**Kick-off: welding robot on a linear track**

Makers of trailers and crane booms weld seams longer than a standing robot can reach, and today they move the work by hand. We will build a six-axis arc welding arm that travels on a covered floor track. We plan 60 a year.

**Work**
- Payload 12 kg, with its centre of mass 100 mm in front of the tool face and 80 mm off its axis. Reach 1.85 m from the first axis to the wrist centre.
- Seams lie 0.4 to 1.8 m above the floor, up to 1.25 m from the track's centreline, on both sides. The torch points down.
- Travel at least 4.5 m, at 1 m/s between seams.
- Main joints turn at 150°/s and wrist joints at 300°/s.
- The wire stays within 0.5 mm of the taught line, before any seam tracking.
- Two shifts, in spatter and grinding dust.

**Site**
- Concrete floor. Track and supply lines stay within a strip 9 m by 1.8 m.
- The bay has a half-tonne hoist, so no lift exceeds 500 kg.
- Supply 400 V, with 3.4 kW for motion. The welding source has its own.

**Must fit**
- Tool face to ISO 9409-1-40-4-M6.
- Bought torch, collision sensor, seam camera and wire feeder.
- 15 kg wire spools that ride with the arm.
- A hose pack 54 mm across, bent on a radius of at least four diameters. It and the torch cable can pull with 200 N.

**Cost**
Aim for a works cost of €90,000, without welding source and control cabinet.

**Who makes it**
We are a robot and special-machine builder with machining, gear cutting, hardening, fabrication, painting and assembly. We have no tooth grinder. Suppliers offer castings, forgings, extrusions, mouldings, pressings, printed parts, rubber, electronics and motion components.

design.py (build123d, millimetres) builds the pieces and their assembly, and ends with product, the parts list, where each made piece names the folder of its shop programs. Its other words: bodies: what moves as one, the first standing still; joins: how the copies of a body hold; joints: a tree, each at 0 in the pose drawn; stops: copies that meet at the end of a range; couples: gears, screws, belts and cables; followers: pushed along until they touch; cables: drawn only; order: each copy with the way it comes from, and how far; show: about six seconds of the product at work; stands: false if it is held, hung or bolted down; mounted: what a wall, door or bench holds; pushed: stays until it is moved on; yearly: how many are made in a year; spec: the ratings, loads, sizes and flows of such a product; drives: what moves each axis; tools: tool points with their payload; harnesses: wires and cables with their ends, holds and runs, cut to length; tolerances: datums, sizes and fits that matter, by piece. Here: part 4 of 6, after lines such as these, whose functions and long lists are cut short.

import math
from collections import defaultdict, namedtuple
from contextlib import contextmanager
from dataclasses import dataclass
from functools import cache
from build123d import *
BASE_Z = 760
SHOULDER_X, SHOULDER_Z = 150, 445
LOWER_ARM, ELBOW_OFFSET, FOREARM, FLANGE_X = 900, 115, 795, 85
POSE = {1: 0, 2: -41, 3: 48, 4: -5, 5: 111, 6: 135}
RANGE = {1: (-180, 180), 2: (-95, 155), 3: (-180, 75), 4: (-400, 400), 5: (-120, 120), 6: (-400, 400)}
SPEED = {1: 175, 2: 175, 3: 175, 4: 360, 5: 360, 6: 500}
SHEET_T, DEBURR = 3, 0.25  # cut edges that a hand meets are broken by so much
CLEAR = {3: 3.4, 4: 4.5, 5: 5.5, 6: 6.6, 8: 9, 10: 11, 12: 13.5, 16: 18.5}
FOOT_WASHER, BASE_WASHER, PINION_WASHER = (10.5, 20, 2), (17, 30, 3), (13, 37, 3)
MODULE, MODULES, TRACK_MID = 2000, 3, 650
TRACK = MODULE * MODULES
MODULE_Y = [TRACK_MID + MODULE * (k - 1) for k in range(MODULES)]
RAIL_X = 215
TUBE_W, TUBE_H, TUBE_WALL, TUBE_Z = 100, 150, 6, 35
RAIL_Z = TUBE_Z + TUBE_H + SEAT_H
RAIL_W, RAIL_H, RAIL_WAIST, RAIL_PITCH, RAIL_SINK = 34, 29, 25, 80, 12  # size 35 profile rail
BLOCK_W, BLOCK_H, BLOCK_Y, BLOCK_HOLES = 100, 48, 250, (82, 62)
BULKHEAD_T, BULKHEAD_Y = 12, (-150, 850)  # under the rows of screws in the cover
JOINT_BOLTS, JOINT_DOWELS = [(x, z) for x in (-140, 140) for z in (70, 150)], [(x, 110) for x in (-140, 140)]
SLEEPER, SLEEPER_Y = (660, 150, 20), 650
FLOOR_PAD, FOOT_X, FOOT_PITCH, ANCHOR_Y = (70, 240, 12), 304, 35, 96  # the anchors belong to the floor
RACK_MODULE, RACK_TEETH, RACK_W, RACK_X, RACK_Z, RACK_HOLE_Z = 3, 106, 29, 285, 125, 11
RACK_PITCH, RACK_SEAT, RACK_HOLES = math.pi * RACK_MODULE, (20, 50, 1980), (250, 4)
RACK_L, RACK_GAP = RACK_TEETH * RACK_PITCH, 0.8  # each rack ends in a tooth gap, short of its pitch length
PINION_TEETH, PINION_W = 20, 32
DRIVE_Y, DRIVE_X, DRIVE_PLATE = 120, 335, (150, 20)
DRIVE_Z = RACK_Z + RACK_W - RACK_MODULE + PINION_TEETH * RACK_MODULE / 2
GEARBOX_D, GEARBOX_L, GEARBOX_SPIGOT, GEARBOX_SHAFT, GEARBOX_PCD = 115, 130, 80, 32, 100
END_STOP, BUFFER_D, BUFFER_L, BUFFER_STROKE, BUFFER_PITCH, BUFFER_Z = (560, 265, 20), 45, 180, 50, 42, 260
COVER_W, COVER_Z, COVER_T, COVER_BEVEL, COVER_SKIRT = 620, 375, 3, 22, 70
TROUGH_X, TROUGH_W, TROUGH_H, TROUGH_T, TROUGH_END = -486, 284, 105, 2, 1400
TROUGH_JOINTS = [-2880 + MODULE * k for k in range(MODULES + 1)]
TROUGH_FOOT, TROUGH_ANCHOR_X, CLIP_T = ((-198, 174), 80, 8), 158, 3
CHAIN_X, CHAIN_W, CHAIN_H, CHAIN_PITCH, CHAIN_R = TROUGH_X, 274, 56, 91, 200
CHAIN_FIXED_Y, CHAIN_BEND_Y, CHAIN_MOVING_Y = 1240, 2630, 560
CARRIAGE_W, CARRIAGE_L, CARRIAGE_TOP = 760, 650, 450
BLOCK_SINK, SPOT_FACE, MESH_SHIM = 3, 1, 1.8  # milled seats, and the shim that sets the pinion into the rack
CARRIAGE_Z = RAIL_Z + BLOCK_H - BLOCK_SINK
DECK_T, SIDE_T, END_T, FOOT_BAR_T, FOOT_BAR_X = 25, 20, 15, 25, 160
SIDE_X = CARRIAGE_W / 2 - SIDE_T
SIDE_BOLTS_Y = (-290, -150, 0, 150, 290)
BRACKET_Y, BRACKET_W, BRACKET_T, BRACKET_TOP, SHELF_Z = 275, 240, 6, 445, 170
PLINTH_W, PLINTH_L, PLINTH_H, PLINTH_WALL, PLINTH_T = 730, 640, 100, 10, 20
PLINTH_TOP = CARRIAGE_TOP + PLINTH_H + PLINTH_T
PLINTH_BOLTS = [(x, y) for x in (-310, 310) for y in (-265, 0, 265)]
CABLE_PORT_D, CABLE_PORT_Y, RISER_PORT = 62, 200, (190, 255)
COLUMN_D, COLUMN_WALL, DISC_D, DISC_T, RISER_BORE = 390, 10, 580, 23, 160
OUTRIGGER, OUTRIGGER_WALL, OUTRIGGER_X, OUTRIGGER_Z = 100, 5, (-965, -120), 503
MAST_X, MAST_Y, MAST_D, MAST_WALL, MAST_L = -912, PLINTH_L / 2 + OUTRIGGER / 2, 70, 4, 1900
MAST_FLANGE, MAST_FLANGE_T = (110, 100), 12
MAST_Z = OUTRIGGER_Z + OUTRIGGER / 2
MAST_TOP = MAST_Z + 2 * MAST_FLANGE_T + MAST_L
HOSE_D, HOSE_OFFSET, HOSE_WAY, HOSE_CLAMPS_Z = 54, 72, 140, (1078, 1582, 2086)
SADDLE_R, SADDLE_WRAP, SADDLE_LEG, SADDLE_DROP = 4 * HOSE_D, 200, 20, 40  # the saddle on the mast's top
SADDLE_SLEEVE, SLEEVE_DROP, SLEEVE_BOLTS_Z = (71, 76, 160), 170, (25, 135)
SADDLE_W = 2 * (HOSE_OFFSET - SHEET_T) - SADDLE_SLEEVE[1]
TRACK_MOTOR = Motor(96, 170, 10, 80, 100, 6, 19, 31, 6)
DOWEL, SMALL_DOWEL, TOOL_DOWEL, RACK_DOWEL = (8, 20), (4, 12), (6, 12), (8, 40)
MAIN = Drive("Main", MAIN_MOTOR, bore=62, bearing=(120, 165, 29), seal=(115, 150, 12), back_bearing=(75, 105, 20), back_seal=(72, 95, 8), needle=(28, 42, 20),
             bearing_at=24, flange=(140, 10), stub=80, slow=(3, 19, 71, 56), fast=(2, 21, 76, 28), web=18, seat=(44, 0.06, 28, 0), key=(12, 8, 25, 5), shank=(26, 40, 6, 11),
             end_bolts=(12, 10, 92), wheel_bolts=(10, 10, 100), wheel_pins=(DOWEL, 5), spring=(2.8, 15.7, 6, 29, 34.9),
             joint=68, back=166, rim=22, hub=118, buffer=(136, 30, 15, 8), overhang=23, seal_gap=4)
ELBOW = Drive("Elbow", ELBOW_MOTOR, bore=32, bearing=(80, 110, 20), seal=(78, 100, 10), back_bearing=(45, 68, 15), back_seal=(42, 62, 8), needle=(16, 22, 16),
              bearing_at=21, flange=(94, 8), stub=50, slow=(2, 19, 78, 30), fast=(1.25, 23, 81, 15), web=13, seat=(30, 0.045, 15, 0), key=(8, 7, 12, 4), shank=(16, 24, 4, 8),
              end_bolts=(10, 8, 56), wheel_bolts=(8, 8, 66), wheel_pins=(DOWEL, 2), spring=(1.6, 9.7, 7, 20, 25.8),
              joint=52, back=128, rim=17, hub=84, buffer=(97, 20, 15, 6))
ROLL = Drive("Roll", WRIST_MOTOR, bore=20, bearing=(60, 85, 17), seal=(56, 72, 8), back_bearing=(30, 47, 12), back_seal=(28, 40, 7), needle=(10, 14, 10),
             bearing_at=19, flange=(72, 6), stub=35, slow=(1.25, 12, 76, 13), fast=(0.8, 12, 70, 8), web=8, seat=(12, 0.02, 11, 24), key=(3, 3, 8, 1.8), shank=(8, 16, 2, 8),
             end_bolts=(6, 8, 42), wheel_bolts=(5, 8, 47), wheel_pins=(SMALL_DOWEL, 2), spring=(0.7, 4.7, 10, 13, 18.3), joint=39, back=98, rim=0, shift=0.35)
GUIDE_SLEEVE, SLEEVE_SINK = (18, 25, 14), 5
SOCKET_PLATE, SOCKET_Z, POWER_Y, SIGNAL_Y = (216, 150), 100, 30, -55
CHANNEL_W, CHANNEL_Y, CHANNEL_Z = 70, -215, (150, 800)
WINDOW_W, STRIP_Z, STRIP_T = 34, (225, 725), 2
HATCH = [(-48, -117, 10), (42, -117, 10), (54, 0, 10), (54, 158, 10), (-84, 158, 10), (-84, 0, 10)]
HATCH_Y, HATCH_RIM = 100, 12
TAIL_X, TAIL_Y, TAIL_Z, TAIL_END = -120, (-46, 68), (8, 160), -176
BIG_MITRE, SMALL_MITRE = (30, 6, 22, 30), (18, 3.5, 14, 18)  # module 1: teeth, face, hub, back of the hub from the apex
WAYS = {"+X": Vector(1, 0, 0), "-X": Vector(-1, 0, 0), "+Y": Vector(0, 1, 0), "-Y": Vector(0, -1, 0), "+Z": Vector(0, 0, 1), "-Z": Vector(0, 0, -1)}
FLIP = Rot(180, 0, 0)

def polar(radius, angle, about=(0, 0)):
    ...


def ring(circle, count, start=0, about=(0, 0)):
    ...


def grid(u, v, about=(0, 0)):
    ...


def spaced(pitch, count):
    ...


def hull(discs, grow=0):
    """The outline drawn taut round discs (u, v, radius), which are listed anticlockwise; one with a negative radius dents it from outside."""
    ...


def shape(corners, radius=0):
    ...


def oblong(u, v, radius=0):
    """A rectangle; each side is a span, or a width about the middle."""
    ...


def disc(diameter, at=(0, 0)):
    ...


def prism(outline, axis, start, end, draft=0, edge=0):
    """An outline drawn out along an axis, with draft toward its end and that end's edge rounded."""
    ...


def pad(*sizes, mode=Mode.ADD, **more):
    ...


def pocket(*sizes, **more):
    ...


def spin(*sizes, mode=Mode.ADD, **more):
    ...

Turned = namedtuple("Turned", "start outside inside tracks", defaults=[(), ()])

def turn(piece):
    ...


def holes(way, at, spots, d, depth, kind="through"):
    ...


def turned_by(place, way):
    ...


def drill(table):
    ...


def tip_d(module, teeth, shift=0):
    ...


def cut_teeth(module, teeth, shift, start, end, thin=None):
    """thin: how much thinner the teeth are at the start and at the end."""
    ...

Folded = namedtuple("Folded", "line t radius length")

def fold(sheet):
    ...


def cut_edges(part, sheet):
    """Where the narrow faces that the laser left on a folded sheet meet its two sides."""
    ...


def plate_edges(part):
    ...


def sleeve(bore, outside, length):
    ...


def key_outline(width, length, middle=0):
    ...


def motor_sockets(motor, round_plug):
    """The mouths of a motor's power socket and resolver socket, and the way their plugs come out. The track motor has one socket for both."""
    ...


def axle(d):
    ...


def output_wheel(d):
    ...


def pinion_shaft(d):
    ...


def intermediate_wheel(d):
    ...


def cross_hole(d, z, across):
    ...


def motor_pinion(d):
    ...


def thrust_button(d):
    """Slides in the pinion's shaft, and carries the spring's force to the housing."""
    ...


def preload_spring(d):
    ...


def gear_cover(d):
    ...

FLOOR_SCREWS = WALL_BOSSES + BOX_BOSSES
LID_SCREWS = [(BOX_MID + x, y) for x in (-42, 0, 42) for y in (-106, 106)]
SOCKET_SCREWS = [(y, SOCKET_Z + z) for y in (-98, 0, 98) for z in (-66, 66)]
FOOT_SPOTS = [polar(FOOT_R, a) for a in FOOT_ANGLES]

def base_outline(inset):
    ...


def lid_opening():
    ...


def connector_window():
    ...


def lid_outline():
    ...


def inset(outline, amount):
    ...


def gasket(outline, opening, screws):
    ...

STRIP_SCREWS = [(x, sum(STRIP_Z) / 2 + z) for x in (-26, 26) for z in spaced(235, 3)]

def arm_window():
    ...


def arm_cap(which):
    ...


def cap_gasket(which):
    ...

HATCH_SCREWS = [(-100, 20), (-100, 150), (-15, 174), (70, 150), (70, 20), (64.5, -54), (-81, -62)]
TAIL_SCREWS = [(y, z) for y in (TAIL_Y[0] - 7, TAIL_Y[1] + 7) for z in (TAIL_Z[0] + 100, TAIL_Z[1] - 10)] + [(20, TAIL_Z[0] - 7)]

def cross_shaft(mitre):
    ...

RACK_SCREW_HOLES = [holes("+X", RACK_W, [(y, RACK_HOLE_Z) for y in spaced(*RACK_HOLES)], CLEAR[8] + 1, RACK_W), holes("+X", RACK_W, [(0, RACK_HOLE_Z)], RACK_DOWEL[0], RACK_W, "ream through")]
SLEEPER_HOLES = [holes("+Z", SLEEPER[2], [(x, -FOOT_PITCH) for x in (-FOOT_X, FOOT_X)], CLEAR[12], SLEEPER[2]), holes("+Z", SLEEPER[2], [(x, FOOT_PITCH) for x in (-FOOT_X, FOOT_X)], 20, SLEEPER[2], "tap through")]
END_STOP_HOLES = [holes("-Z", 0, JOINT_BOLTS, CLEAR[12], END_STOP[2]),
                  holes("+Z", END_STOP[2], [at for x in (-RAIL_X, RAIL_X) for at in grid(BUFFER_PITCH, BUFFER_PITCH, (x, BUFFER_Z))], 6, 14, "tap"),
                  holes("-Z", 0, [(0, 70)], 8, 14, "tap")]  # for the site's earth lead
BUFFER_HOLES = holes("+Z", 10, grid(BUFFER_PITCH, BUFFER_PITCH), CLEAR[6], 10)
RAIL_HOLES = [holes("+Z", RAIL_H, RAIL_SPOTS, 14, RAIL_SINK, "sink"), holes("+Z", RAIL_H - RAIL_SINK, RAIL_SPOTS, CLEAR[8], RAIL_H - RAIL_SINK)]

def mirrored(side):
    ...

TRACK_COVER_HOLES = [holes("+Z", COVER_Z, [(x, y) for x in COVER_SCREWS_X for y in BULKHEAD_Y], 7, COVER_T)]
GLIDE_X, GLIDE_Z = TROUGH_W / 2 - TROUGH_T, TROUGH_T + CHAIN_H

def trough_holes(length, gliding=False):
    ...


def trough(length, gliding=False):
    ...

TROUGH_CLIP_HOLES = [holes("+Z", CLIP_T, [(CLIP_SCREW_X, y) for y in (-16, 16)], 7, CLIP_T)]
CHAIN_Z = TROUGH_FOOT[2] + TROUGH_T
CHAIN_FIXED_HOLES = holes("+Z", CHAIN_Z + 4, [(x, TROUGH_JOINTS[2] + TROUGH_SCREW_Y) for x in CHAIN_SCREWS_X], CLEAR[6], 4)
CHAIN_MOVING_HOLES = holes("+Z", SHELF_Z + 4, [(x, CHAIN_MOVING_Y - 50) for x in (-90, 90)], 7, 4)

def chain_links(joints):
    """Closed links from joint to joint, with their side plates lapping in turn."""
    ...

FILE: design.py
def make_chain_upper_run():
    centre, end = (CHAIN_BEND_Y, CHAIN_Z + CHAIN_H / 2 + CHAIN_R), SHELF_Z + CHAIN_H / 2
    run = Edge.make_spline([Vector(*p) for p in ((CHAIN_MOVING_Y, end), (1000, end + 26), (1850, 325), (CHAIN_BEND_Y, centre[1] + CHAIN_R))], [Vector(1, 0.01), Vector(1, 0)])
    count = round(run.length / CHAIN_PITCH)
    with BuildPart() as part:
        chain_links([tuple(run @ (k / count))[:2] for k in range(count)] + [polar(CHAIN_R, 90 - 26 * k, centre) for k in range(7)])
        add(prism(oblong(CHAIN_W + 2, (0, 4000)), "Z", 0, CHAIN_Z + CHAIN_H + 0.3), mode=Mode.SUBTRACT, clean=False)
        pad(shape([(CHAIN_MOVING_Y - 65, SHELF_Z), (CHAIN_MOVING_Y - 6, SHELF_Z), (CHAIN_MOVING_Y - 6, SHELF_Z + 20), (CHAIN_MOVING_Y - 36, SHELF_Z + 4), (CHAIN_MOVING_Y - 65, SHELF_Z + 4)]), "X", -100, 100)
        drill([CHAIN_MOVING_HOLES])
    return part.part


# ================================================================ carriage
# Level plates lie as in the product. Side plates lie in their own xy plane, x along the track and y up.
END_BOLTS_DECK = [(x, CARRIAGE_TOP - DECK_T / 2) for x in spaced(160, 5)]
END_BOLTS_SIDE = [(way * (SIDE_X + SIDE_T / 2), z) for way in (-1, 1) for z in (300, 400)]
END_BOLTS_FOOT = (SIDE_X - 38, SIDE_X - 14, SIDE_X + SIDE_T / 2)  # two in the foot bar, one in the side plate
FOOT_BAR_Z = CARRIAGE_Z + FOOT_BAR_T / 2
RISER_SLEEVES = [PLINTH_BOLTS[0], PLINTH_BOLTS[-1]]
DECK_PLATE_HOLES = [holes("+Z", DECK_T, PLINTH_BOLTS, 46, SPOT_FACE, "sink"), holes("+Z", DECK_T - SPOT_FACE, RISER_SLEEVES, GUIDE_SLEEVE[1], SLEEVE_SINK, "seat"),
                    holes("+Z", DECK_T, PLINTH_BOLTS, 12, DECK_T, "tap through"),
                    *[holes(way, int(way[0] + "1") * SIDE_X, [(y, DECK_T / 2) for y in SIDE_BOLTS_Y], 12, 23, "tap") for way in ("+X", "-X")],
                    *[holes(way, int(way[0] + "1") * CARRIAGE_L / 2, [(x, DECK_T / 2) for x, _ in END_BOLTS_DECK], 8, 17, "tap") for way in ("+Y", "-Y")]]


def make_deck_plate():
    with BuildPart() as part:
        pad(oblong(2 * SIDE_X, CARRIAGE_L), "Z", 0, DECK_T)
        drill(DECK_PLATE_HOLES)
    return part.part


TAB_SCREWS = [(y, z) for y in (-235, -185, 185, 235) for z in (320, 385)]
SIDE_PLATE_HOLES = [holes("+Z", SIDE_T, [(y, z) for y in SIDE_BOLTS_Y for z in (FOOT_BAR_Z, CARRIAGE_TOP - DECK_T / 2)], CLEAR[12], SIDE_T),
                    holes("+Z", SIDE_T, TAB_SCREWS, 8, SIDE_T, "tap through"), holes("+Z", SIDE_T, [(y, 365) for y in (*spaced(176, 2), 220)], 8, SIDE_T, "tap through"),
                    *[holes(way, int(way[0] + "1") * CARRIAGE_L / 2, [(z, SIDE_T / 2) for _, z in END_BOLTS_SIDE[:2]], 8, 17, "tap") for way in ("+X", "-X")],
                    *[holes(way, int(way[0] + "1") * CARRIAGE_L / 2, [(FOOT_BAR_Z, SIDE_T / 2)], 6, 13, "tap") for way in ("+X", "-X")]]


def make_side_plate():
    with BuildPart() as part:
        pad(oblong(CARRIAGE_L, (CARRIAGE_Z, CARRIAGE_TOP)), "Z", 0, SIDE_T)
        chamfer(plate_edges(part), DEBURR)
        drill(SIDE_PLATE_HOLES)
    return part.part


DRIVE_SCREWS, LUBRICATOR_AT = spaced(50, 3), (RACK_X + RACK_W / 2, -20)


def foot_bar_holes(driven):
    table = [holes("+Z", FOOT_BAR_T, [spot for y in (-BLOCK_Y, BLOCK_Y) for spot in grid(*BLOCK_HOLES, (RAIL_X, y))], CLEAR[10], FOOT_BAR_T),
             holes("+X", SIDE_X, [(y, FOOT_BAR_T / 2) for y in SIDE_BOLTS_Y], 12, 23, "tap"),
             *[holes(way, int(way[0] + "1") * CARRIAGE_L / 2, [(x, FOOT_BAR_T / 2) for x in END_BOLTS_FOOT[:2]], 6, 13, "tap") for way in ("+Y", "-Y")],
             holes("+Z", FOOT_BAR_T, [(DRIVE_X + DRIVE_PLATE[1] / 2, DRIVE_Y + y) for y in DRIVE_SCREWS] + [LUBRICATOR_AT], CLEAR[10], FOOT_BAR_T)]
    return table if driven else table[:-1]


def block_shoulder(driven):
    """The blocks of the drive's side lie against it; the other two find their place on their rail."""
    return RAIL_X + BLOCK_W / 2 + (0 if driven else 1)


def drive_seat():
    return oblong((DRIVE_X - 4, SIDE_X + 14), (DRIVE_Y - DRIVE_PLATE[0] / 2 - 4, DRIVE_Y + DRIVE_PLATE[0] / 2 + 4), 11)


def foot_bar(driven):
    with BuildPart() as part:
        pad(oblong((FOOT_BAR_X, SIDE_X), CARRIAGE_L), "Z", 0, FOOT_BAR_T)
        pocket(oblong((FOOT_BAR_X, block_shoulder(driven)), CARRIAGE_L), "Z", 0, BLOCK_SINK)
        if driven:
            pocket(drive_seat(), "Z", 0, SPOT_FACE)
        drill(foot_bar_holes(driven))
    return part.part


def make_foot_bar():
    return foot_bar(True)


def make_idle_foot_bar():
    return foot_bar(False)


MESH_SHIM_HOLES = [holes("+Z", MESH_SHIM, [(0, y) for y in DRIVE_SCREWS], CLEAR[10], MESH_SHIM)]


def make_mesh_shim():
    """It is ground to the thickness that leaves 0.06 of backlash at the rack's highest place."""
    with BuildPart() as part:
        pad(oblong(*DRIVE_PLATE[::-1], 2), "Z", 0, MESH_SHIM)
        drill(MESH_SHIM_HOLES)
    return part.part


LUBRICATOR_THREAD = holes("+Z", 0, [(0, 0)], 10, 18, "sink")


def make_rack_lubricator():
    """Hangs under the foot bar; its brush greases the rack."""
    reach = RACK_Z + RACK_W + 0.2 - CARRIAGE_Z
    with BuildPart() as part:
        spin([(0, 0), (24, 0), (24, -52), (7, -66), (7, reach + 18), (0, reach + 18)])
        pad(oblong(RACK_W - 3, 30, 3), "Z", reach, reach + 18)
        drill([LUBRICATOR_THREAD])
    return part.part


END_PLATE_HOLES = [holes("+Z", END_T, END_BOLTS_DECK + END_BOLTS_SIDE, CLEAR[8], END_T), holes("+Z", END_T, [(way * x, FOOT_BAR_Z) for way in (-1, 1) for x in END_BOLTS_FOOT], CLEAR[6], END_T),
                   holes("+Y", CARRIAGE_TOP, [(x, END_T / 2) for x, _ in END_BOLTS_DECK], 6, 10, "tap through")]


def make_end_plate():
    """Reaches down round the track's cover."""
    gap, top, skirt = COVER_W / 2 + 6, COVER_Z + 7, COVER_Z - COVER_SKIRT - 8
    side = [(gap - COVER_BEVEL - 4, top), (gap, top - COVER_BEVEL - 4), (gap, skirt), (gap - 24, skirt - 14), (gap - 24, CARRIAGE_Z), (CARRIAGE_W / 2, CARRIAGE_Z), (CARRIAGE_W / 2, CARRIAGE_TOP)]
    with BuildPart() as part:
        pad(shape(mirrored(side)), "Z", 0, END_T)
        chamfer(plate_edges(part), DEBURR)
        drill(END_PLATE_HOLES)
    return part.part


# The track drive's z points outward from the gearbox's face; its y is up.
DRIVE_PLATE_TOP = CARRIAGE_Z + SPOT_FACE - MESH_SHIM - DRIVE_Z
DRIVE_PLATE_HOLES = [holes("-Z", -DRIVE_PLATE[1], ring(GEARBOX_PCD, 4, 45), CLEAR[10], DRIVE_PLATE[1]), holes("-Z", -DRIVE_PLATE[1], [(0, 0)], GEARBOX_SPIGOT, DRIVE_PLATE[1], "seat"),
                     holes("+Y", DRIVE_PLATE_TOP, [(x, -DRIVE_PLATE[1] / 2) for x in DRIVE_SCREWS], 10, 18, "tap")]
PINION_AT = RACK_X - DRIVE_X - DRIVE_PLATE[1] + 1
TRACK_PINION = Turned(PINION_AT, [(tip_d(RACK_MODULE, PINION_TEETH), PINION_AT + PINION_W)], [(GEARBOX_SHAFT, PINION_AT + PINION_W)])
TRACK_PINION_TEETH = (RACK_MODULE, PINION_TEETH, 0, PINION_AT, PINION_AT + PINION_W)
TRACK_KEY, TRACK_KEY_FLOOR = (10, 8, 28), GEARBOX_SHAFT / 2 - 5
TRACK_KEYWAY_TOP = TRACK_KEY_FLOOR + TRACK_KEY[1] + 0.3


def drive_plate_outline(stock=0):
    return oblong(DRIVE_PLATE[0], (-62, DRIVE_PLATE_TOP + stock))


def make_drive_plate():
    with BuildPart() as part:
        pad(drive_plate_outline(), "Z", -DRIVE_PLATE[1], 0)
        drill(DRIVE_PLATE_HOLES)
    return part.part

def make_track_pinion():
    with BuildPart() as part:
        turn(TRACK_PINION)
        pocket(oblong((0, TRACK_KEYWAY_TOP), TRACK_KEY[0]), "Z", PINION_AT, PINION_AT + PINION_W)
        cut_teeth(*TRACK_PINION_TEETH)
    return part.part


GEARBOX_THREADS = [holes("-Z", 0, ring(GEARBOX_PCD, 4, 45), 10, 18, "sink"), holes("+Z", GEARBOX_L, ring(TRACK_MOTOR.pcd, 4, 45), TRACK_MOTOR.screw, 12, "sink")]
SHAFT_END_THREAD = holes("-Z", PINION_AT + 0.5, [(0, 0)], 12, 28, "sink")  # DIN 332 D


def make_track_gearbox_case():
    with BuildPart() as part:
        spin([(0, -5), (GEARBOX_SPIGOT / 2, -5), (GEARBOX_SPIGOT / 2, 0), (GEARBOX_D / 2, 0), (GEARBOX_D / 2, GEARBOX_L - 30), (0, GEARBOX_L - 30)])
        pad(oblong(TRACK_MOTOR.size + 4, TRACK_MOTOR.size + 4, 8), "Z", GEARBOX_L - 30, GEARBOX_L)
        spin([(0, -5), (19.03, -5), (19.03, 29.9), (41, 29.9), (41, 80.1), (20.03, 80.1), (20.03, GEARBOX_L - 3), (TRACK_MOTOR.spigot / 2, GEARBOX_L - 3), (TRACK_MOTOR.spigot / 2, GEARBOX_L), (0, GEARBOX_L)], mode=Mode.SUBTRACT)
        drill(GEARBOX_THREADS)
    return part.part


def make_track_gearbox_output():
    with BuildPart() as part:
        spin([(0, PINION_AT + 0.5), (GEARBOX_SHAFT / 2 + 0.01, PINION_AT + 0.5), (GEARBOX_SHAFT / 2 + 0.01, PINION_AT + PINION_W), (19, PINION_AT + PINION_W), (19, 30), (40, 30), (40, 70), (0, 70)])
        pocket(key_outline(TRACK_KEY[0], TRACK_KEY[2], PINION_AT + PINION_W / 2), "X", TRACK_KEY_FLOOR, GEARBOX_SHAFT)
        drill([SHAFT_END_THREAD])
    return part.part


def make_track_gearbox_input():
    with BuildPart() as part:
        spin([(0, 70.1), (26, 70.1), (26, 80), (20, 80), (20, GEARBOX_L - 6), (0, GEARBOX_L - 6)])
        pocket(disc(TRACK_MOTOR.shaft), "Z", GEARBOX_L - TRACK_MOTOR.reach - 1, GEARBOX_L)
    return part.part


# The chain bracket's x lies along the track and its y across it.
TAB_T, LEADS_X, USER_X = 8, -456, -420
BRACKET_X = -CARRIAGE_W / 2 - TAB_T - BRACKET_W / 2
CHAIN_BRACKET = Folded([(BRACKET_Y, BRACKET_TOP), (BRACKET_Y, 250), (BRACKET_Y + 250 - SHELF_Z + BRACKET_T / 2, SHELF_Z - BRACKET_T / 2), (CHAIN_MOVING_Y + 40, SHELF_Z - BRACKET_T / 2)], BRACKET_T, 8, BRACKET_W)
CHAIN_BRACKET_HOLES = [holes("+Z", SHELF_Z, [(mouth.Y, BRACKET_X - CHAIN_X - mouth.X) for mouth in CHAIN_MOVING_HOLES.mouths], 6, BRACKET_T, "tap through"),
                       holes("+X", BRACKET_Y + BRACKET_T / 2, [(BRACKET_X - x, 350) for x in (LEADS_X, USER_X)], 5, BRACKET_T, "tap through"),
                       holes("+Z", SHELF_Z, [(390, BRACKET_X - LEADS_X + 45)], 5, BRACKET_T, "tap through")]
STRAP_SLOTS = [(30, 358), (5, 296)]  # for the straps of the hose pack
BRACKET_TAB_HOLES = [holes("+Z", TAB_T, TAB_SCREWS[:4], CLEAR[8], TAB_T)]


def make_edge_trim():
    with BuildPart() as part:
        pad(oblong(BRACKET_T + 4, (-12, 2), 2), "X", -50, 50)
        pocket(oblong(BRACKET_T, (-12, 0)), "X", -50, 50)
    return part.part


def make_chain_bracket():
    with BuildPart() as part:
        fold(CHAIN_BRACKET)
        fillet(part.edges().filter_by(Axis.X).group_by(Axis.Z)[-1].sort_by(Axis.Y)[-1], 20)
        chamfer(cut_edges(part, CHAIN_BRACKET), DEBURR)
        for y, z in STRAP_SLOTS:
            pocket(hull([(y + way * 12, z, 3.5) for way in (-1, 1)]), "X", BRACKET_Y - BRACKET_T, BRACKET_Y + BRACKET_T)
        drill(CHAIN_BRACKET_HOLES)
    return part.part


def make_bracket_tab():
    with BuildPart() as part:
        pad(oblong((-BRACKET_Y - 25, -165), (285, 420), 6), "Z", 0, TAB_T)
        drill(BRACKET_TAB_HOLES)
    return part.part


def make_lifting_lug():
    with BuildPart() as part:
        pad(shape([(-262, 295), (-165, 295), (-165, 420), (-205, 525), (-275, 525), (-275, 420)], 14), "Z", 0, TAB_T)
        pocket(disc(32, (-238, 492)), "Z", 0, TAB_T)
        drill(BRACKET_TAB_HOLES)
    return part.part


# ================================================================ riser and mast
PLINTH_TOP_HOLES = [holes("+Z", PLINTH_T, PLINTH_BOLTS, 21, PLINTH_T)]


def make_plinth_top():
    with BuildPart() as part:
        pad(oblong(PLINTH_W, PLINTH_L, 4), "Z", 0, PLINTH_T)
        pocket(disc(CABLE_PORT_D, RISER_PORT), "Z", 0, PLINTH_T)
        pocket(disc(RISER_BORE), "Z", 0, PLINTH_T)
        drill(PLINTH_TOP_HOLES)
        chamfer(plate_edges(part), DEBURR)
    return part.part


def make_plinth_side():
    with BuildPart() as part:
        pad(oblong(PLINTH_L - 2 * PLINTH_WALL, (SPOT_FACE, PLINTH_H)), "Z", 0, PLINTH_WALL)
        pocket(disc(CABLE_PORT_D, (CABLE_PORT_Y, PLINTH_H / 2)), "Z", 0, PLINTH_WALL)
    return part.part


def make_plinth_end():
    with BuildPart() as part:
        pad(oblong(PLINTH_W, (SPOT_FACE, PLINTH_H)), "Z", 0, PLINTH_WALL)
        chamfer(plate_edges(part), DEBURR)
    return part.part


PLINTH_POST = (14, 40, PLINTH_H + SPOT_FACE)
PLINTH_POST_HOLES = [holes("-Z", 0, [(0, 0)], GUIDE_SLEEVE[1], GUIDE_SLEEVE[2] - SLEEVE_SINK + 1, "seat")]
COLUMN = (COLUMN_D - 2 * COLUMN_WALL, COLUMN_D, BASE_Z - DISC_T - PLINTH_TOP)
MAST = (MAST_D - 2 * MAST_WALL, MAST_D, MAST_L)


def make_plinth_post():
    """The riser stands on six of these, faced after welding; its walls stay clear of the deck."""
    with BuildPart() as part:
        add(sleeve(*PLINTH_POST))
        drill(PLINTH_POST_HOLES)
    return part.part


def make_riser_column():
    return sleeve(*COLUMN)


RISER_DISC_HOLES = [holes("+Z", DISC_T, FOOT_SPOTS, 16, DISC_T, "tap through"), holes("+Z", DISC_T, FOOT_SPOTS[1:], GUIDE_SLEEVE[1], SLEEVE_SINK, "seat")]


def make_riser_disc():
    with BuildPart() as part:
        pad(disc(DISC_D), "Z", 0, DISC_T)
        pocket(disc(RISER_BORE), "Z", 0, DISC_T)
        chamfer(plate_edges(part), DEBURR)
        drill(RISER_DISC_HOLES)
    return part.part


def make_outrigger():
    with BuildPart() as part:
        pad(oblong(OUTRIGGER, OUTRIGGER, 2 * OUTRIGGER_WALL), "X", *OUTRIGGER_X)
        pocket(oblong(OUTRIGGER - 2 * OUTRIGGER_WALL, OUTRIGGER - 2 * OUTRIGGER_WALL, OUTRIGGER_WALL), "X", *OUTRIGGER_X)
    return part.part


def make_outrigger_cap():
    with BuildPart() as part:
        pad(oblong(OUTRIGGER - 4, OUTRIGGER - 4, 8), "Z", 0, SHEET_T)
    return part.part


MAST_SCREWS = grid(MAST_FLANGE[0] - 26, MAST_FLANGE[1] - 26)
MAST_SEAT_HOLES = [holes("+Z", MAST_FLANGE_T, MAST_SCREWS, 10, MAST_FLANGE_T, "tap through")]
MAST_FOOT_HOLES = [holes("+Z", MAST_FLANGE_T, MAST_SCREWS, 12, MAST_FLANGE_T)]


def mast_flange(table):
    with BuildPart() as part:
        pad(oblong(*MAST_FLANGE, 8), "Z", 0, MAST_FLANGE_T)
        drill(table)
    return part.part


MAST_HOLES = [cross_hole(CLEAR[8], MAST_L - SLEEVE_DROP + z, MAST_D) for z in SLEEVE_BOLTS_Z]
SADDLE_SLEEVE_HOLES = [cross_hole(CLEAR[8], z, SADDLE_SLEEVE[1]) for z in SLEEVE_BOLTS_Z]


def make_mast():
    with BuildPart() as part:
        add(sleeve(*MAST))
        drill(MAST_HOLES)
    return part.part


def make_saddle_sleeve():
    with BuildPart() as part:
        add(sleeve(*SADDLE_SLEEVE))
        drill(SADDLE_SLEEVE_HOLES)
    return part.part


def make_saddle_band():
    """The hose pack lies on it, bent on four diameters; its free end curls away under the hanging pack."""
    last = 180 - SADDLE_WRAP
    with BuildPart() as part:
        with BuildSketch(Plane.XZ):
            with BuildLine():
                radii = (SADDLE_R, SADDLE_R - SHEET_T)
                for r in radii:
                    ThreePointArc(*[polar(r, a) for a in (180, 90, last)])
                for a, way in ((180, 270), (last, last - 90)):
                    outer, inner = [polar(r, a) for r in radii]
                    Polyline(outer, polar(SADDLE_LEG, way, outer), polar(SADDLE_LEG, way, inner), inner)
            make_face()
        extrude(amount=SADDLE_W / 2, both=True)
        chamfer(part.faces().filter_by(Axis.Y).edges(), DEBURR)
    return part.part


def make_saddle_cheek():
    """It runs out toward the free end, where the pack swings."""
    rear, foot = -SADDLE_R - HOSE_D / 2, SADDLE_DROP - SLEEVE_DROP
    with BuildPart() as part:
        with BuildSketch() as outline:
            with BuildLine():
                arc = CenterArc((-24, 0), SADDLE_R + 40, -10, 190)
                Polyline(arc @ 1, ((arc @ 1).X, foot), (rear + 40, foot), arc @ 0)
            make_face()
            fillet([v for v in outline.vertices() if v.Y < -1], 15)
            add(hull([(-125, 0, 40), (125, 20, 40), (0, 75, 100)]), mode=Mode.SUBTRACT)
        extrude(amount=SHEET_T)
        chamfer(plate_edges(part), DEBURR)
    return part.part


def make_mast_plug():
    r = MAST[0] / 2 + 0.04
    with BuildPart() as part:
        spin([(0, 2), (r - 3, 2), (r - 3, -16), (r - 1, -16), (r, -14), (r, 0), (MAST_D / 2, 0), (MAST_D / 2, 3), (MAST_D / 2 - 2, 5), (0, 5)])
    return part.part


def make_hose_clamp():
    """A double pipe clamp: one eye grips the mast and the other the hose pack."""
    with BuildPart() as part:
        pad(disc(MAST_D + 8), "Z", -12, 12)
        pad(disc(HOSE_D + 8, (-HOSE_OFFSET, 0)), "Z", -12, 12)
        pad(oblong((-HOSE_OFFSET - HOSE_D / 2 - 22, 0), 10), "Z", -12, 12)
        pocket(disc(MAST_D), "Z", -12, 12)
        pocket(disc(HOSE_D, (-HOSE_OFFSET, 0)), "Z", -12, 12)
    return part.part


# ================================================================ pieces that come in several sizes
def make_trough():
    return trough(MODULE)


def make_glide_trough():
    return trough(MODULE, gliding=True)


def make_trough_end():
    return trough(TROUGH_END)


def make_mast_seat():
    return mast_flange(MAST_SEAT_HOLES)


def make_mast_foot():
    return mast_flange(MAST_FOOT_HOLES)


def make_main_pinion_shaft():
    return pinion_shaft(MAIN)


def make_main_intermediate_wheel():
    return intermediate_wheel(MAIN)


def make_main_axle():
    return axle(MAIN)


def make_main_output_wheel():
    return output_wheel(MAIN)


def make_main_gear_cover():
    return gear_cover(MAIN)


def make_main_motor_pinion():
    return motor_pinion(MAIN)


def make_roll_pinion_shaft():
    return pinion_shaft(ROLL)


def make_roll_intermediate_wheel():
    return intermediate_wheel(ROLL)


def make_roll_axle():
    return axle(ROLL)


def make_roll_output_wheel():
    return output_wheel(ROLL)


def make_roll_gear_cover():
    return gear_cover(ROLL)


def make_roll_motor_pinion():
    return motor_pinion(ROLL)


def make_elbow_pinion_shaft():
    return pinion_shaft(ELBOW)


def make_elbow_intermediate_wheel():
    return intermediate_wheel(ELBOW)


def make_elbow_axle():
    return axle(ELBOW)


def make_elbow_output_wheel():
    return output_wheel(ELBOW)


def make_elbow_gear_cover():
    return gear_cover(ELBOW)


def make_elbow_motor_pinion():
    return motor_pinion(ELBOW)


def make_main_thrust_button():
    return thrust_button(MAIN)


def make_main_preload_spring():
    return preload_spring(MAIN)


def make_elbow_thrust_button():
    return thrust_button(ELBOW)


def make_elbow_preload_spring():
    return preload_spring(ELBOW)


def make_roll_thrust_button():
    return thrust_button(ROLL)


def make_roll_preload_spring():
    return preload_spring(ROLL)


def make_bend_cross_shaft():
    return cross_shaft(BIG_MITRE)


def make_turn_cross_shaft():
    return cross_shaft(SMALL_MITRE)


def make_shoulder_cap():
    return arm_cap("shoulder")


def make_elbow_cap():
    return arm_cap("elbow")


def make_lid_gasket():
    return gasket(lid_outline(), inset(lid_opening(), -1), LID_SCREWS)


def make_connector_gasket():
    return gasket(oblong(*SOCKET_PLATE, 8), connector_window().moved(Pos(0, -SOCKET_Z)), [(y, z - SOCKET_Z) for y, z in SOCKET_SCREWS])


def make_floor_gasket():
    return gasket(base_outline(8), base_outline(27), FLOOR_SCREWS)


def make_shoulder_gasket():
    return cap_gasket("shoulder")


def make_elbow_gasket():
    return cap_gasket("elbow")


def make_arm_gasket():
    return gasket(oblong(CHANNEL_W - 2, STRIP_Z, 8), arm_window(), STRIP_SCREWS)


def make_motor_gasket():
    return gasket(hull(HATCH, HATCH_RIM), hull(HATCH), HATCH_SCREWS)


def make_tail_gasket():
    opening = oblong(TAIL_Y, TAIL_Z, 16)
    return gasket(inset(opening, -13), opening, TAIL_SCREWS)


# ================================================================ where each piece goes, in the order of assembly
HERE = Location()
LINK = {"base": Pos(0, 0, BASE_Z) * Rot(0, 0, -90)}
LINK["frame"] = LINK["base"] * Rot(0, 0, POSE[1])
LINK["lower arm"] = LINK["frame"] * Pos(SHOULDER_X, 0, SHOULDER_Z) * Rot(0, POSE[2], 0)
LINK["elbow"] = LINK["lower arm"] * Pos(0, 0, LOWER_ARM) * Rot(0, POSE[3], 0)
LINK["forearm"] = LINK["elbow"] * Pos(0, 0, ELBOW_OFFSET) * Rot(POSE[4], 0, 0)
LINK["wrist"] = LINK["forearm"] * Pos(FOREARM, 0, 0)
LINK["tilt"] = LINK["wrist"] * Rot(0, POSE[5], 0)
LINK["tool"] = LINK["tilt"] * Pos(FLANGE_X, 0, 0) * Rot(POSE[6], 0, 0) * Rot(0, 90, 0)

PLACES, PIECES, BODIES = defaultdict(list), {}, defaultdict(list)
ORDER, JOINS, JOINTS, COUPLES, DRIVES, MOUNTED, SOCKETS, TIES, EARTHS = [[]], [], [], [], [], [], {}, {}, {}
# Cap screws are of class 12.9. Screws that turn with a gear, lie in oil or grip only a short length are locked.
LOCKED = ("Button screw M5x8", "Button screw M5x12", "Button screw M5x25", "Bolt M12x25", "Bolt M8x90", *[f"Cap screw M{size}" for size in ("4x10", "4x12", "5x16", "8x20", "8x25", "10x30", "12x16")])


def triple(vector):
    return [round(v, 5) for v in Vector(vector)]


def spot(frame, *at):
    return triple((frame * Pos(*at)).position)


def heading(frame, way):
    return triple(turned_by(frame, WAYS.get(way, way) if isinstance(way, str) else Vector(way)))


def facing(at, z, x):
    return Plane(at, WAYS[x], WAYS[z]).location


def copy_of(name, place, body):
    PLACES[name].append(place)
    BODIES[body].append(f"{name}-{len(PLACES[name])}")
    return BODIES[body][-1]


def fit(name, place, body, way="+Z", travel=200, join=None, **more):
    """Puts one copy, or a list of them, from a way given in the piece's own axes. join: a kind of join and the copies that it is to."""
    places = place if isinstance(place, list) else [place]
    copies = [copy_of(name, each, body) for each in places]
    ORDER[-1].append({"put": copies, **(more or {"from": heading(places[0], way), "travel": travel})})
    JOINS.extend([copy, other, join[0]] for copy in copies for other in (join or ())[1:])
    return copies if isinstance(place, list) else copies[0]


def fit_unit(parts, place, way="+Z", travel=200):
    """Puts a bought unit: (piece, body) or (piece, body, its place in the unit) for each of its parts."""
    copies = [copy_of(name, place * (own[0] if own else HERE), body) for name, body, *own in parts]
    ORDER[-1].append({"put": copies, "from": heading(place, way), "travel": travel})
    return copies


@contextmanager
def built_aside(name, frame, way, travel):
    ORDER.append([])
    yield
    steps = ORDER.pop()
    ORDER[-1] += [{"group": name, "steps": steps}, {"put": ["@" + name], "from": heading(frame, way), "travel": travel}]


def fasten(frame, row, d, length, body, kind="Cap screw", travel=0, sideways=False):
    """Screws for a row of holes; sideways, they are brought to their holes from outside the pattern."""
    standard, finish = {"Cap screw": ("ISO4762", "blackened steel"), "Button screw": ("ISO7380", "zinc steel"), "Bolt": ("ISO4017", "zinc steel"), "Painted bolt": ("ISO4017", RED), "Earth bolt": ("ISO4017", "brass")}[kind]
    name = f"{kind} M{d}x{length}"
    name += ", thread lock" * (name in LOCKED)
    PIECES[name] = {"bought": f"{standard} M{d}x{length}", "finish": finish}
    places, middle = [frame * Plane(mouth, z_dir=row.out).location for mouth in row.mouths], sum(row.mouths, Vector()) / len(row.mouths)
    if not sideways:
        return fit(name, places, body, travel=travel or length + 20)
    for place, mouth in zip(places, row.mouths):
        fit(name, place, body, path=[heading(frame, row.out * (travel or length + 3)), heading(frame, (mouth - middle).normalized() * 300)])


def screw_in(name, frame, row, body):
    return fit(name, [frame * Plane(mouth, z_dir=row.out).location for mouth in row.mouths], body, travel=30)


def dowel(size, frame, row, body, into):
    """Dowels that stand half their length out of a row of reamed holes."""
    fit("Dowel {}x{}".format(*size), [frame * Plane(mouth - row.out * size[1] / 2, z_dir=row.out).location for mouth in row.mouths], body, travel=60, join=("press", into))


def hinge(name, on, moves, place, way="+Z", **more):
    JOINTS.append({"name": name, "type": "hinge", "on": on, "moves": moves, "at": spot(place, 0, 0, 0), "axis": heading(place, way), **more})


def arm_axis(n, on, moves, place, way):
    hinge(f"axis {n}", on, moves, place, way, range=[end - POSE[n] for end in RANGE[n]])


def couple(follows, drive, ratio, follower, driver, **more):
    COUPLES.append({"follows": follows, "drive": drive, "ratio": ratio, "between": [follower, driver], **more})


def rate(n, copies, motor, ratio, efficiency, peak, **more):
    DRIVES.append({"joint": f"axis {n}", "by": copies, "rated": round(motor.torque * ratio * efficiency), "peak": peak, "speed": SPEED[n], "brake": True, **more})


def meshing(way, wheel_turn, wheel_teeth, pinion_teeth):
    """The turn of a pinion that lies in that direction from its wheel."""
    return way + 180 + 180 / pinion_teeth + (way - wheel_turn) * wheel_teeth / pinion_teeth


def tie_mounts(names, frame, row, ways, body):
    for name, mouth, along in zip(names, row.mouths, ways):
        place = frame * Plane(mouth, along, row.out).location
        TIES[name] = (fit("Tie mount", place, body, travel=40), place)


def earth_bolt(name, frame, row, wire_way, body="carriage"):
    """Its head stands off by the thickness of the ring terminal."""
    place = frame * Plane(row.mouths[0], wire_way, row.out).location
    EARTHS[name] = (fasten(place, holes("+Z", 1, [(0, 0)], 0, 0), 5, 6, body, "Earth bolt")[0], place)


ORANGE, RED, BLACK, GREY = "#e8782a paint", "#9a221e paint", "#101114 paint", "#b4b2b4 paint"

# ---- trough
TROUGH_FEET = [Pos(TROUGH_X, y, 0) for y in (*TROUGH_JOINTS, TROUGH_JOINTS[-1] + TROUGH_END)]
MOUNTED += fit("Trough foot", TROUGH_FEET, "track")
for name, start, length in zip(("Glide trough", "Glide trough", "Trough", "Trough end"), TROUGH_JOINTS, [MODULE] * MODULES + [TROUGH_END]):
    place = Pos(TROUGH_X, start + length / 2, TROUGH_FOOT[2])
    fit(name, place, "track")
    fasten(place, trough_holes(length)[0], 6, 8, "track", "Button screw")
for place in PLACES["Glide trough"]:
    for side, row in zip((Rot(0, 0, 0), Rot(0, 0, 180)), trough_holes(MODULE, gliding=True)[2:]):
        fit("Glide rail", place * side * facing((-GLIDE_X, 0, GLIDE_Z), "+X", "-Z"), "track", "-X", 100)
        fasten(place, row, 5, 8, "track", "Button screw")
fit("Trough clip", [foot * Pos(0, 0, TROUGH_FOOT[2]) for foot in TROUGH_FEET], "track")
for place in PLACES["Trough clip"]:
    fasten(place, TROUGH_CLIP_HOLES[0], 6, 10, "track", "Bolt")

# ---- track
ACROSS, ALONG = Plane.XZ.location, Plane.YZ.location
FEET = [Pos(x, y + side * SLEEPER_Y, 0) for y in MODULE_Y for side in (-1, 1) for x in (-FOOT_X, FOOT_X)]
MOUNTED += fit("Floor pad", FEET, "track")
RACK_SEATS, BULKHEADS = [], []
for number, middle in enumerate(MODULE_Y):
    with built_aside(f"beam module {number + 1}", HERE, "+Z", 400):  # fillet welds
        tubes, beam = [], Pos(0, middle, 0)
        sleepers = fit("Sleeper", [beam * Pos(0, y, TUBE_Z - SLEEPER[2]) for y in (-SLEEPER_Y, SLEEPER_Y)], "track")
        for x in (-RAIL_X, RAIL_X):
            tubes.append(fit("Beam tube", beam * Pos(x, 0, TUBE_Z + TUBE_H / 2), "track", join=("weld", *sleepers)))
            fit("Rail seat", beam * Pos(x, 0, TUBE_Z + TUBE_H) * Rot(0, 0, 180 * (x < 0)), "track", join=("weld", tubes[-1]))
        RACK_SEATS.append(fit("Rack seat", Pos(RACK_X, TRACK_MID + spaced(2 * RACK_L, MODULES)[number], RACK_Z + RACK_HOLE_Z), "track", "+X", join=("weld", tubes[1])))
        fit("Bulkhead", [beam * Pos(0, y + BULKHEAD_T / 2, 0) * ACROSS for y in BULKHEAD_Y], "track", "+Y", join=("weld", *tubes))
        BULKHEADS.append(fit("End bulkhead", [beam * Rot(0, 0, a) * Pos(0, BULKHEAD_T - MODULE / 2, 0) * ACROSS for a in (0, 180)], "track", "+Y", join=("weld", *tubes)))
        fasten(beam, holes("+Z", FLOOR_PAD[2] + 50, grid(2 * FOOT_X, 2 * SLEEPER_Y, (0, FOOT_PITCH)), 20, 0), 20, 50, "track", "Bolt", 26, sideways=True)
for place in PLACES["Sleeper"]:  # levelled on the jack bolts, then pulled down
    fit("Washer M10", [place * Pos(mouth) for mouth in SLEEPER_HOLES[0].mouths], "track", travel=30)
    fasten(place * Pos(0, 0, FOOT_WASHER[2]), SLEEPER_HOLES[0], 10, 35, "track", "Bolt")
for middle, bulkheads in zip(MODULE_Y[:-1], BULKHEADS):
    dowel(DOWEL, HERE, holes("-Y", middle + MODULE / 2, JOINT_DOWELS, 0, 0), "track", bulkheads[-1])
    fasten(HERE, holes("-Y", middle + MODULE / 2 - BULKHEAD_T, JOINT_BOLTS, 12, 0), 12, 40, "track", "Bolt")
    fit("Nut M12", [facing((x, middle + MODULE / 2 + BULKHEAD_T, z), "+Y", "+X") for x, z in JOINT_BOLTS], "track", travel=40)
for x, way in ((-RAIL_X, "-X"), (RAIL_X, "+X")):
    fit("Rail", Pos(x, TRACK_MID, RAIL_Z), "track", way)
    fasten(PLACES["Rail"][-1], RAIL_HOLES[1], 8, 30, "track")
RACKS = [fit("Rack", Pos(RACK_X, TRACK_MID + y, RACK_Z), "track", "+X") for y in spaced(RACK_L, 2 * MODULES)]
for number, place in enumerate(PLACES["Rack"]):  # each stands on the ledge, is set to pitch with a piece of rack across the joint and screwed fast; only then is it drilled and reamed with its seat
    fasten(place, RACK_SCREW_HOLES[0], 8, 45, "track")
    dowel(RACK_DOWEL, place * Pos(-RACK_W, 0, 0), RACK_SCREW_HOLES[1], "track", RACK_SEATS[number // 2])

# ---- carriage and its drive
BLOCK_PLACES = [[Pos(x, y, RAIL_Z) for x in (-RAIL_X, RAIL_X)] for y in (BLOCK_Y, -BLOCK_Y)]
for pair in BLOCK_PLACES:
    fit("Rail block", pair, "carriage", "-Y", TRACK / 2)
FOOT_BARS = []
for name, side in (("Foot bar", Rot(0, 0, 0)), ("Idle foot bar", Rot(0, 0, 180))):
    FOOT_BARS.append(fit(name, side * Pos(0, 0, CARRIAGE_Z), "carriage", "+X", 300))
    fasten(PLACES[name][0], foot_bar_holes(False)[0], 10, 35, "carriage")
TRACK_DRIVE = Pos(DRIVE_X + DRIVE_PLATE[1], DRIVE_Y, DRIVE_Z) * ALONG
with built_aside("track drive", HERE, "+X", 300):
    fit("Drive plate", TRACK_DRIVE, "carriage")
    phase = Rot(0, 0, 360 / PINION_TEETH * (TRACK_MID - DRIVE_Y) / RACK_PITCH - 90)
    planetary = fit_unit([("Track gearbox case", "carriage"), ("Track gearbox output", "track pinion", phase), ("Track gearbox input", "track rotor")], TRACK_DRIVE)
    fasten(TRACK_DRIVE, DRIVE_PLATE_HOLES[0], 10, 35, "carriage")
    fit("Track key", TRACK_DRIVE * phase * Pos(TRACK_KEY_FLOOR, 0, PINION_AT + PINION_W / 2), "track pinion", "+X", 20)
    track_pinion = fit("Track pinion", TRACK_DRIVE * phase, "track pinion", "-Z", join=("press", planetary[1]))
    place = TRACK_DRIVE * Pos(0, 0, PINION_AT) * FLIP
    fit("Pinion washer", place, "track pinion")
    fasten(place, holes("+Z", PINION_WASHER[2], [(0, 0)], 0, 0), 12, 25, "track pinion", "Bolt")
    place = TRACK_DRIVE * Pos(0, 0, GEARBOX_L)
    track_motor = fit_unit([("Track motor", "carriage"), ("Track motor rotor", "track rotor")], place)
    fasten(place, holes("+Z", TRACK_MOTOR.flange, ring(TRACK_MOTOR.pcd, 4, 45), 6, 0), 6, 20, "carriage")
    SOCKETS["track"] = (track_motor[0], place, *motor_sockets(TRACK_MOTOR, True))
fit("Mesh shim", Pos(DRIVE_X + DRIVE_PLATE[1] / 2, DRIVE_Y, DRIVE_Z + DRIVE_PLATE_TOP), "carriage", "+X", 60)
fit("Rack lubricator", Pos(*LUBRICATOR_AT, CARRIAGE_Z), "carriage", "+X")
fasten(PLACES["Foot bar"][0], foot_bar_holes(True)[-1], 10, 40, "carriage")
BUFFERS = []
for way, y, x in (("+Y", TRACK_MID - TRACK / 2 - END_STOP[2], "-X"), ("-Y", TRACK_MID + TRACK / 2 + END_STOP[2], "+X")):
    place = facing((0, y, 0), way, x)
    with built_aside(f"end stop {len(BUFFERS) + 1}", place, "-Z", 300):
        fit("End stop", place, "track")
        BUFFERS.append(fit("Buffer", [place * Pos(x, BUFFER_Z, END_STOP[2]) for x in (-RAIL_X, RAIL_X)], "track"))
        for buffer in PLACES["Buffer"][-2:]:
            fasten(buffer, BUFFER_HOLES, 6, 20, "track", travel=200)
    fasten(place, END_STOP_HOLES[0], 12, 50, "track", "Bolt")
    fit("Nut M12", [place * Pos(*at, END_STOP[2] + BULKHEAD_T) for at in JOINT_BOLTS], "track", travel=40)
fasten(PLACES["End stop"][1], END_STOP_HOLES[2], 8, 12, "track", "Earth bolt")
for middle in MODULE_Y:
    fit("Track cover", Pos(0, middle, 0), "track")
    fasten(Pos(0, middle, 0), TRACK_COVER_HOLES[0], 6, 12, "track", "Button screw")
LEFT_SIDE, RIGHT_SIDE = facing((-SIDE_X, 0, 0), "-X", "-Y"), facing((SIDE_X, 0, 0), "+X", "+Y")
for place in (LEFT_SIDE, RIGHT_SIDE):
    fit("Side plate", place, "carriage")
    fasten(place, SIDE_PLATE_HOLES[0]._replace(mouths=SIDE_PLATE_HOLES[0].mouths[::2]), 12, 40, "carriage", "Painted bolt")
fit("Deck plate", Pos(0, 0, CARRIAGE_TOP - DECK_T), "carriage")
for place in (LEFT_SIDE, RIGHT_SIDE):
    fasten(place, SIDE_PLATE_HOLES[0]._replace(mouths=SIDE_PLATE_HOLES[0].mouths[1::2]), 12, 40, "carriage", "Painted bolt")
    fasten(place, SIDE_PLATE_HOLES[2], 8, 16, "carriage", "Painted bolt")  # spare threads for fittings, kept shut
for place in (facing((0, -CARRIAGE_L / 2, 0), "-Y", "+X"), facing((0, CARRIAGE_L / 2, 0), "+Y", "-X")):
    fit("End plate", place, "carriage")
    fasten(place, END_PLATE_HOLES[0], 8, 30, "carriage", "Painted bolt")
    fasten(place, END_PLATE_HOLES[1], 6, 25, "carriage", "Bolt")
fasten(PLACES["End plate"][0], END_PLATE_HOLES[2], 6, 8, "carriage", "Painted bolt")  # spare threads, kept shut; the outrigger lies over the other plate
fit("Lifting lug", RIGHT_SIDE * Pos(0, 0, SIDE_T), "carriage")
fasten(PLACES["Lifting lug"][0], BRACKET_TAB_HOLES[0], 8, 25, "carriage", "Painted bolt")
STROKE = [TRACK_MID + way * (TRACK / 2 - BUFFER_L - CARRIAGE_L / 2) for way in (-1, 1)]
JOINTS.append({"name": "track", "type": "slide", "on": "track", "moves": "carriage", "at": [RAIL_X, 0, RAIL_Z + RAIL_H / 2], "axis": [0, 1, 0], "range": STROKE})
hinge("track pinion", "carriage", "track pinion", TRACK_DRIVE)
hinge("track rotor", "carriage", "track rotor", TRACK_DRIVE * Pos(0, 0, GEARBOX_L))
couple("track pinion", "track", -360 / (PINION_TEETH * RACK_PITCH), track_pinion, RACKS[2])  # the pinion runs over all six racks
couple("track rotor", "track pinion", 10, planetary[2], planetary[1], unit=True)
DRIVES.append({"joint": "track", "by": track_motor, "rated": 1750, "peak": 5000, "speed": 1200, "brake": True})

# ---- energy chain
CHAIN = Pos(CHAIN_X, 0, 0)
with built_aside("chain bracket", HERE, "-X", 300):
    tab = fit("Bracket tab", LEFT_SIDE * Pos(0, 0, SIDE_T), "carriage")
    fit("Chain bracket", Pos(BRACKET_X, 0, 0) * Rot(0, 0, 90), "carriage", "+Y", join=("weld", tab))
fasten(PLACES["Bracket tab"][0], BRACKET_TAB_HOLES[0], 8, 25, "carriage", "Painted bolt")
tie_mounts(["bracket", "user"], PLACES["Chain bracket"][0], CHAIN_BRACKET_HOLES[1], [(0, 0, 1)] * 2, "carriage")
fit("Edge trim", Pos(LEADS_X + 10, BRACKET_Y, BRACKET_TOP), "carriage", travel=30, join=("clamp", "Chain bracket-1"))
earth_bolt("carriage", PLACES["Chain bracket"][0], CHAIN_BRACKET_HOLES[2], (1, 0, 0))
# The chain is one, and its bend rolls along at half the carriage's speed; it is drawn as two stiff runs
fit_unit([("Chain lower run", "track"), ("Chain upper run", "carriage")], CHAIN, travel=500)
fasten(CHAIN, CHAIN_FIXED_HOLES, 6, 12, "track")

fasten(CHAIN, CHAIN_MOVING_HOLES, 6, 10, "carriage")

# ---- riser and mast
fit("Guide sleeve", [Pos(*at, CARRIAGE_TOP - SPOT_FACE - SLEEVE_SINK) for at in RISER_SLEEVES], "carriage")
with built_aside("riser", HERE, "+Z", 400):  # fillet welds
    top = fit("Plinth top", Pos(0, 0, PLINTH_TOP - PLINTH_T), "carriage")
    fit("Plinth post", [Pos(*at, CARRIAGE_TOP - SPOT_FACE) for at in PLINTH_BOLTS], "carriage", "-Z", join=("weld", top))
    ends = fit("Plinth end", [Pos(0, y, CARRIAGE_TOP) * ACROSS for y in (PLINTH_WALL - PLINTH_L / 2, PLINTH_L / 2)], "carriage", "-Y", join=("weld", top))
    sides = fit("Plinth side", [Pos(x, 0, CARRIAGE_TOP) * ALONG for x in (-PLINTH_W / 2, PLINTH_W / 2 - PLINTH_WALL)], "carriage", "-Y", join=("weld", top, *ends))
    column = fit("Riser column", Pos(0, 0, PLINTH_TOP), "carriage", join=("weld", top))
    fit("Riser disc", LINK["base"] * Pos(0, 0, -DISC_T), "carriage", join=("weld", column))
    outrigger = fit("Outrigger", Pos(0, MAST_Y, OUTRIGGER_Z), "carriage", "+Y", join=("weld", ends[1]))
    fit("Outrigger cap", facing((OUTRIGGER_X[0], MAST_Y, OUTRIGGER_Z), "-X", "+Y"), "carriage", join=("weld", outrigger))
    fit("Mast seat", Pos(MAST_X, MAST_Y, MAST_Z), "carriage", join=("weld", outrigger))
fasten(HERE, holes("+Z", PLINTH_TOP - PLINTH_T, PLINTH_BOLTS, 12, 0), 12, 130, "carriage", travel=170)
for x, way, side in ((-PLINTH_W / 2, "-X", sides[0]), (PLINTH_W / 2, "+X", sides[1])):
    fit(f"Cable bush {CABLE_PORT_D}", facing((x, CABLE_PORT_Y, CARRIAGE_TOP + PLINTH_H / 2), way, "+Y"), "carriage", travel=40, join=("press", side))
fit(f"Cable bush {CABLE_PORT_D}", Pos(*RISER_PORT, PLINTH_TOP), "carriage", travel=40, join=("press", top))
with built_aside("mast", HERE, "+Z", 200):
    foot = fit("Mast foot", Pos(MAST_X, MAST_Y, MAST_Z + MAST_FLANGE_T), "carriage")
    mast = fit("Mast", Pos(MAST_X, MAST_Y, MAST_TOP - MAST_L) * Rot(0, 0, HOSE_WAY - 90), "carriage", join=("weld", foot))
fasten(PLACES["Mast foot"][0], MAST_FOOT_HOLES[0], 10, 22, "carriage", "Bolt")
for z in HOSE_CLAMPS_Z:
    fit("Hose clamp", Pos(MAST_X, MAST_Y, z) * Rot(0, 0, HOSE_WAY - 180), "carriage", travel=MAST_L, join=("clamp", mast))
SADDLE = PLACES["Mast"][0] * Pos(SADDLE_R + HOSE_D / 2, HOSE_OFFSET, MAST_L - SADDLE_DROP)
place = PLACES["Mast"][0] * Pos(0, 0, MAST_L - SLEEVE_DROP)
with built_aside("saddle", HERE, "+Z", 250):  # fillet welds
    band = fit("Saddle band", SADDLE, "carriage")
    cheeks = [fit("Saddle cheek", SADDLE * Pos(0, y, 0) * ACROSS, "carriage", way, join=("weld", band)) for y, way in ((-SADDLE_W / 2, "+Z"), (SADDLE_W / 2 + SHEET_T, "-Z"))]
    fit("Saddle sleeve", place, "carriage", "-Y", join=("weld", cheeks[0]))
fasten(place, holes("-X", -SADDLE_SLEEVE[1] / 2, [(0, z) for z in SLEEVE_BOLTS_Z], 0, 0), 8, 90, "carriage", "Bolt")
fit("Nut M8", [place * facing((SADDLE_SLEEVE[1] / 2, 0, z), "+X", "+Y") for z in SLEEVE_BOLTS_Z], "carriage", travel=40)
fit("Mast plug", PLACES["Mast"][0] * Pos(0, 0, MAST_L), "carriage", travel=60, join=("press", mast))
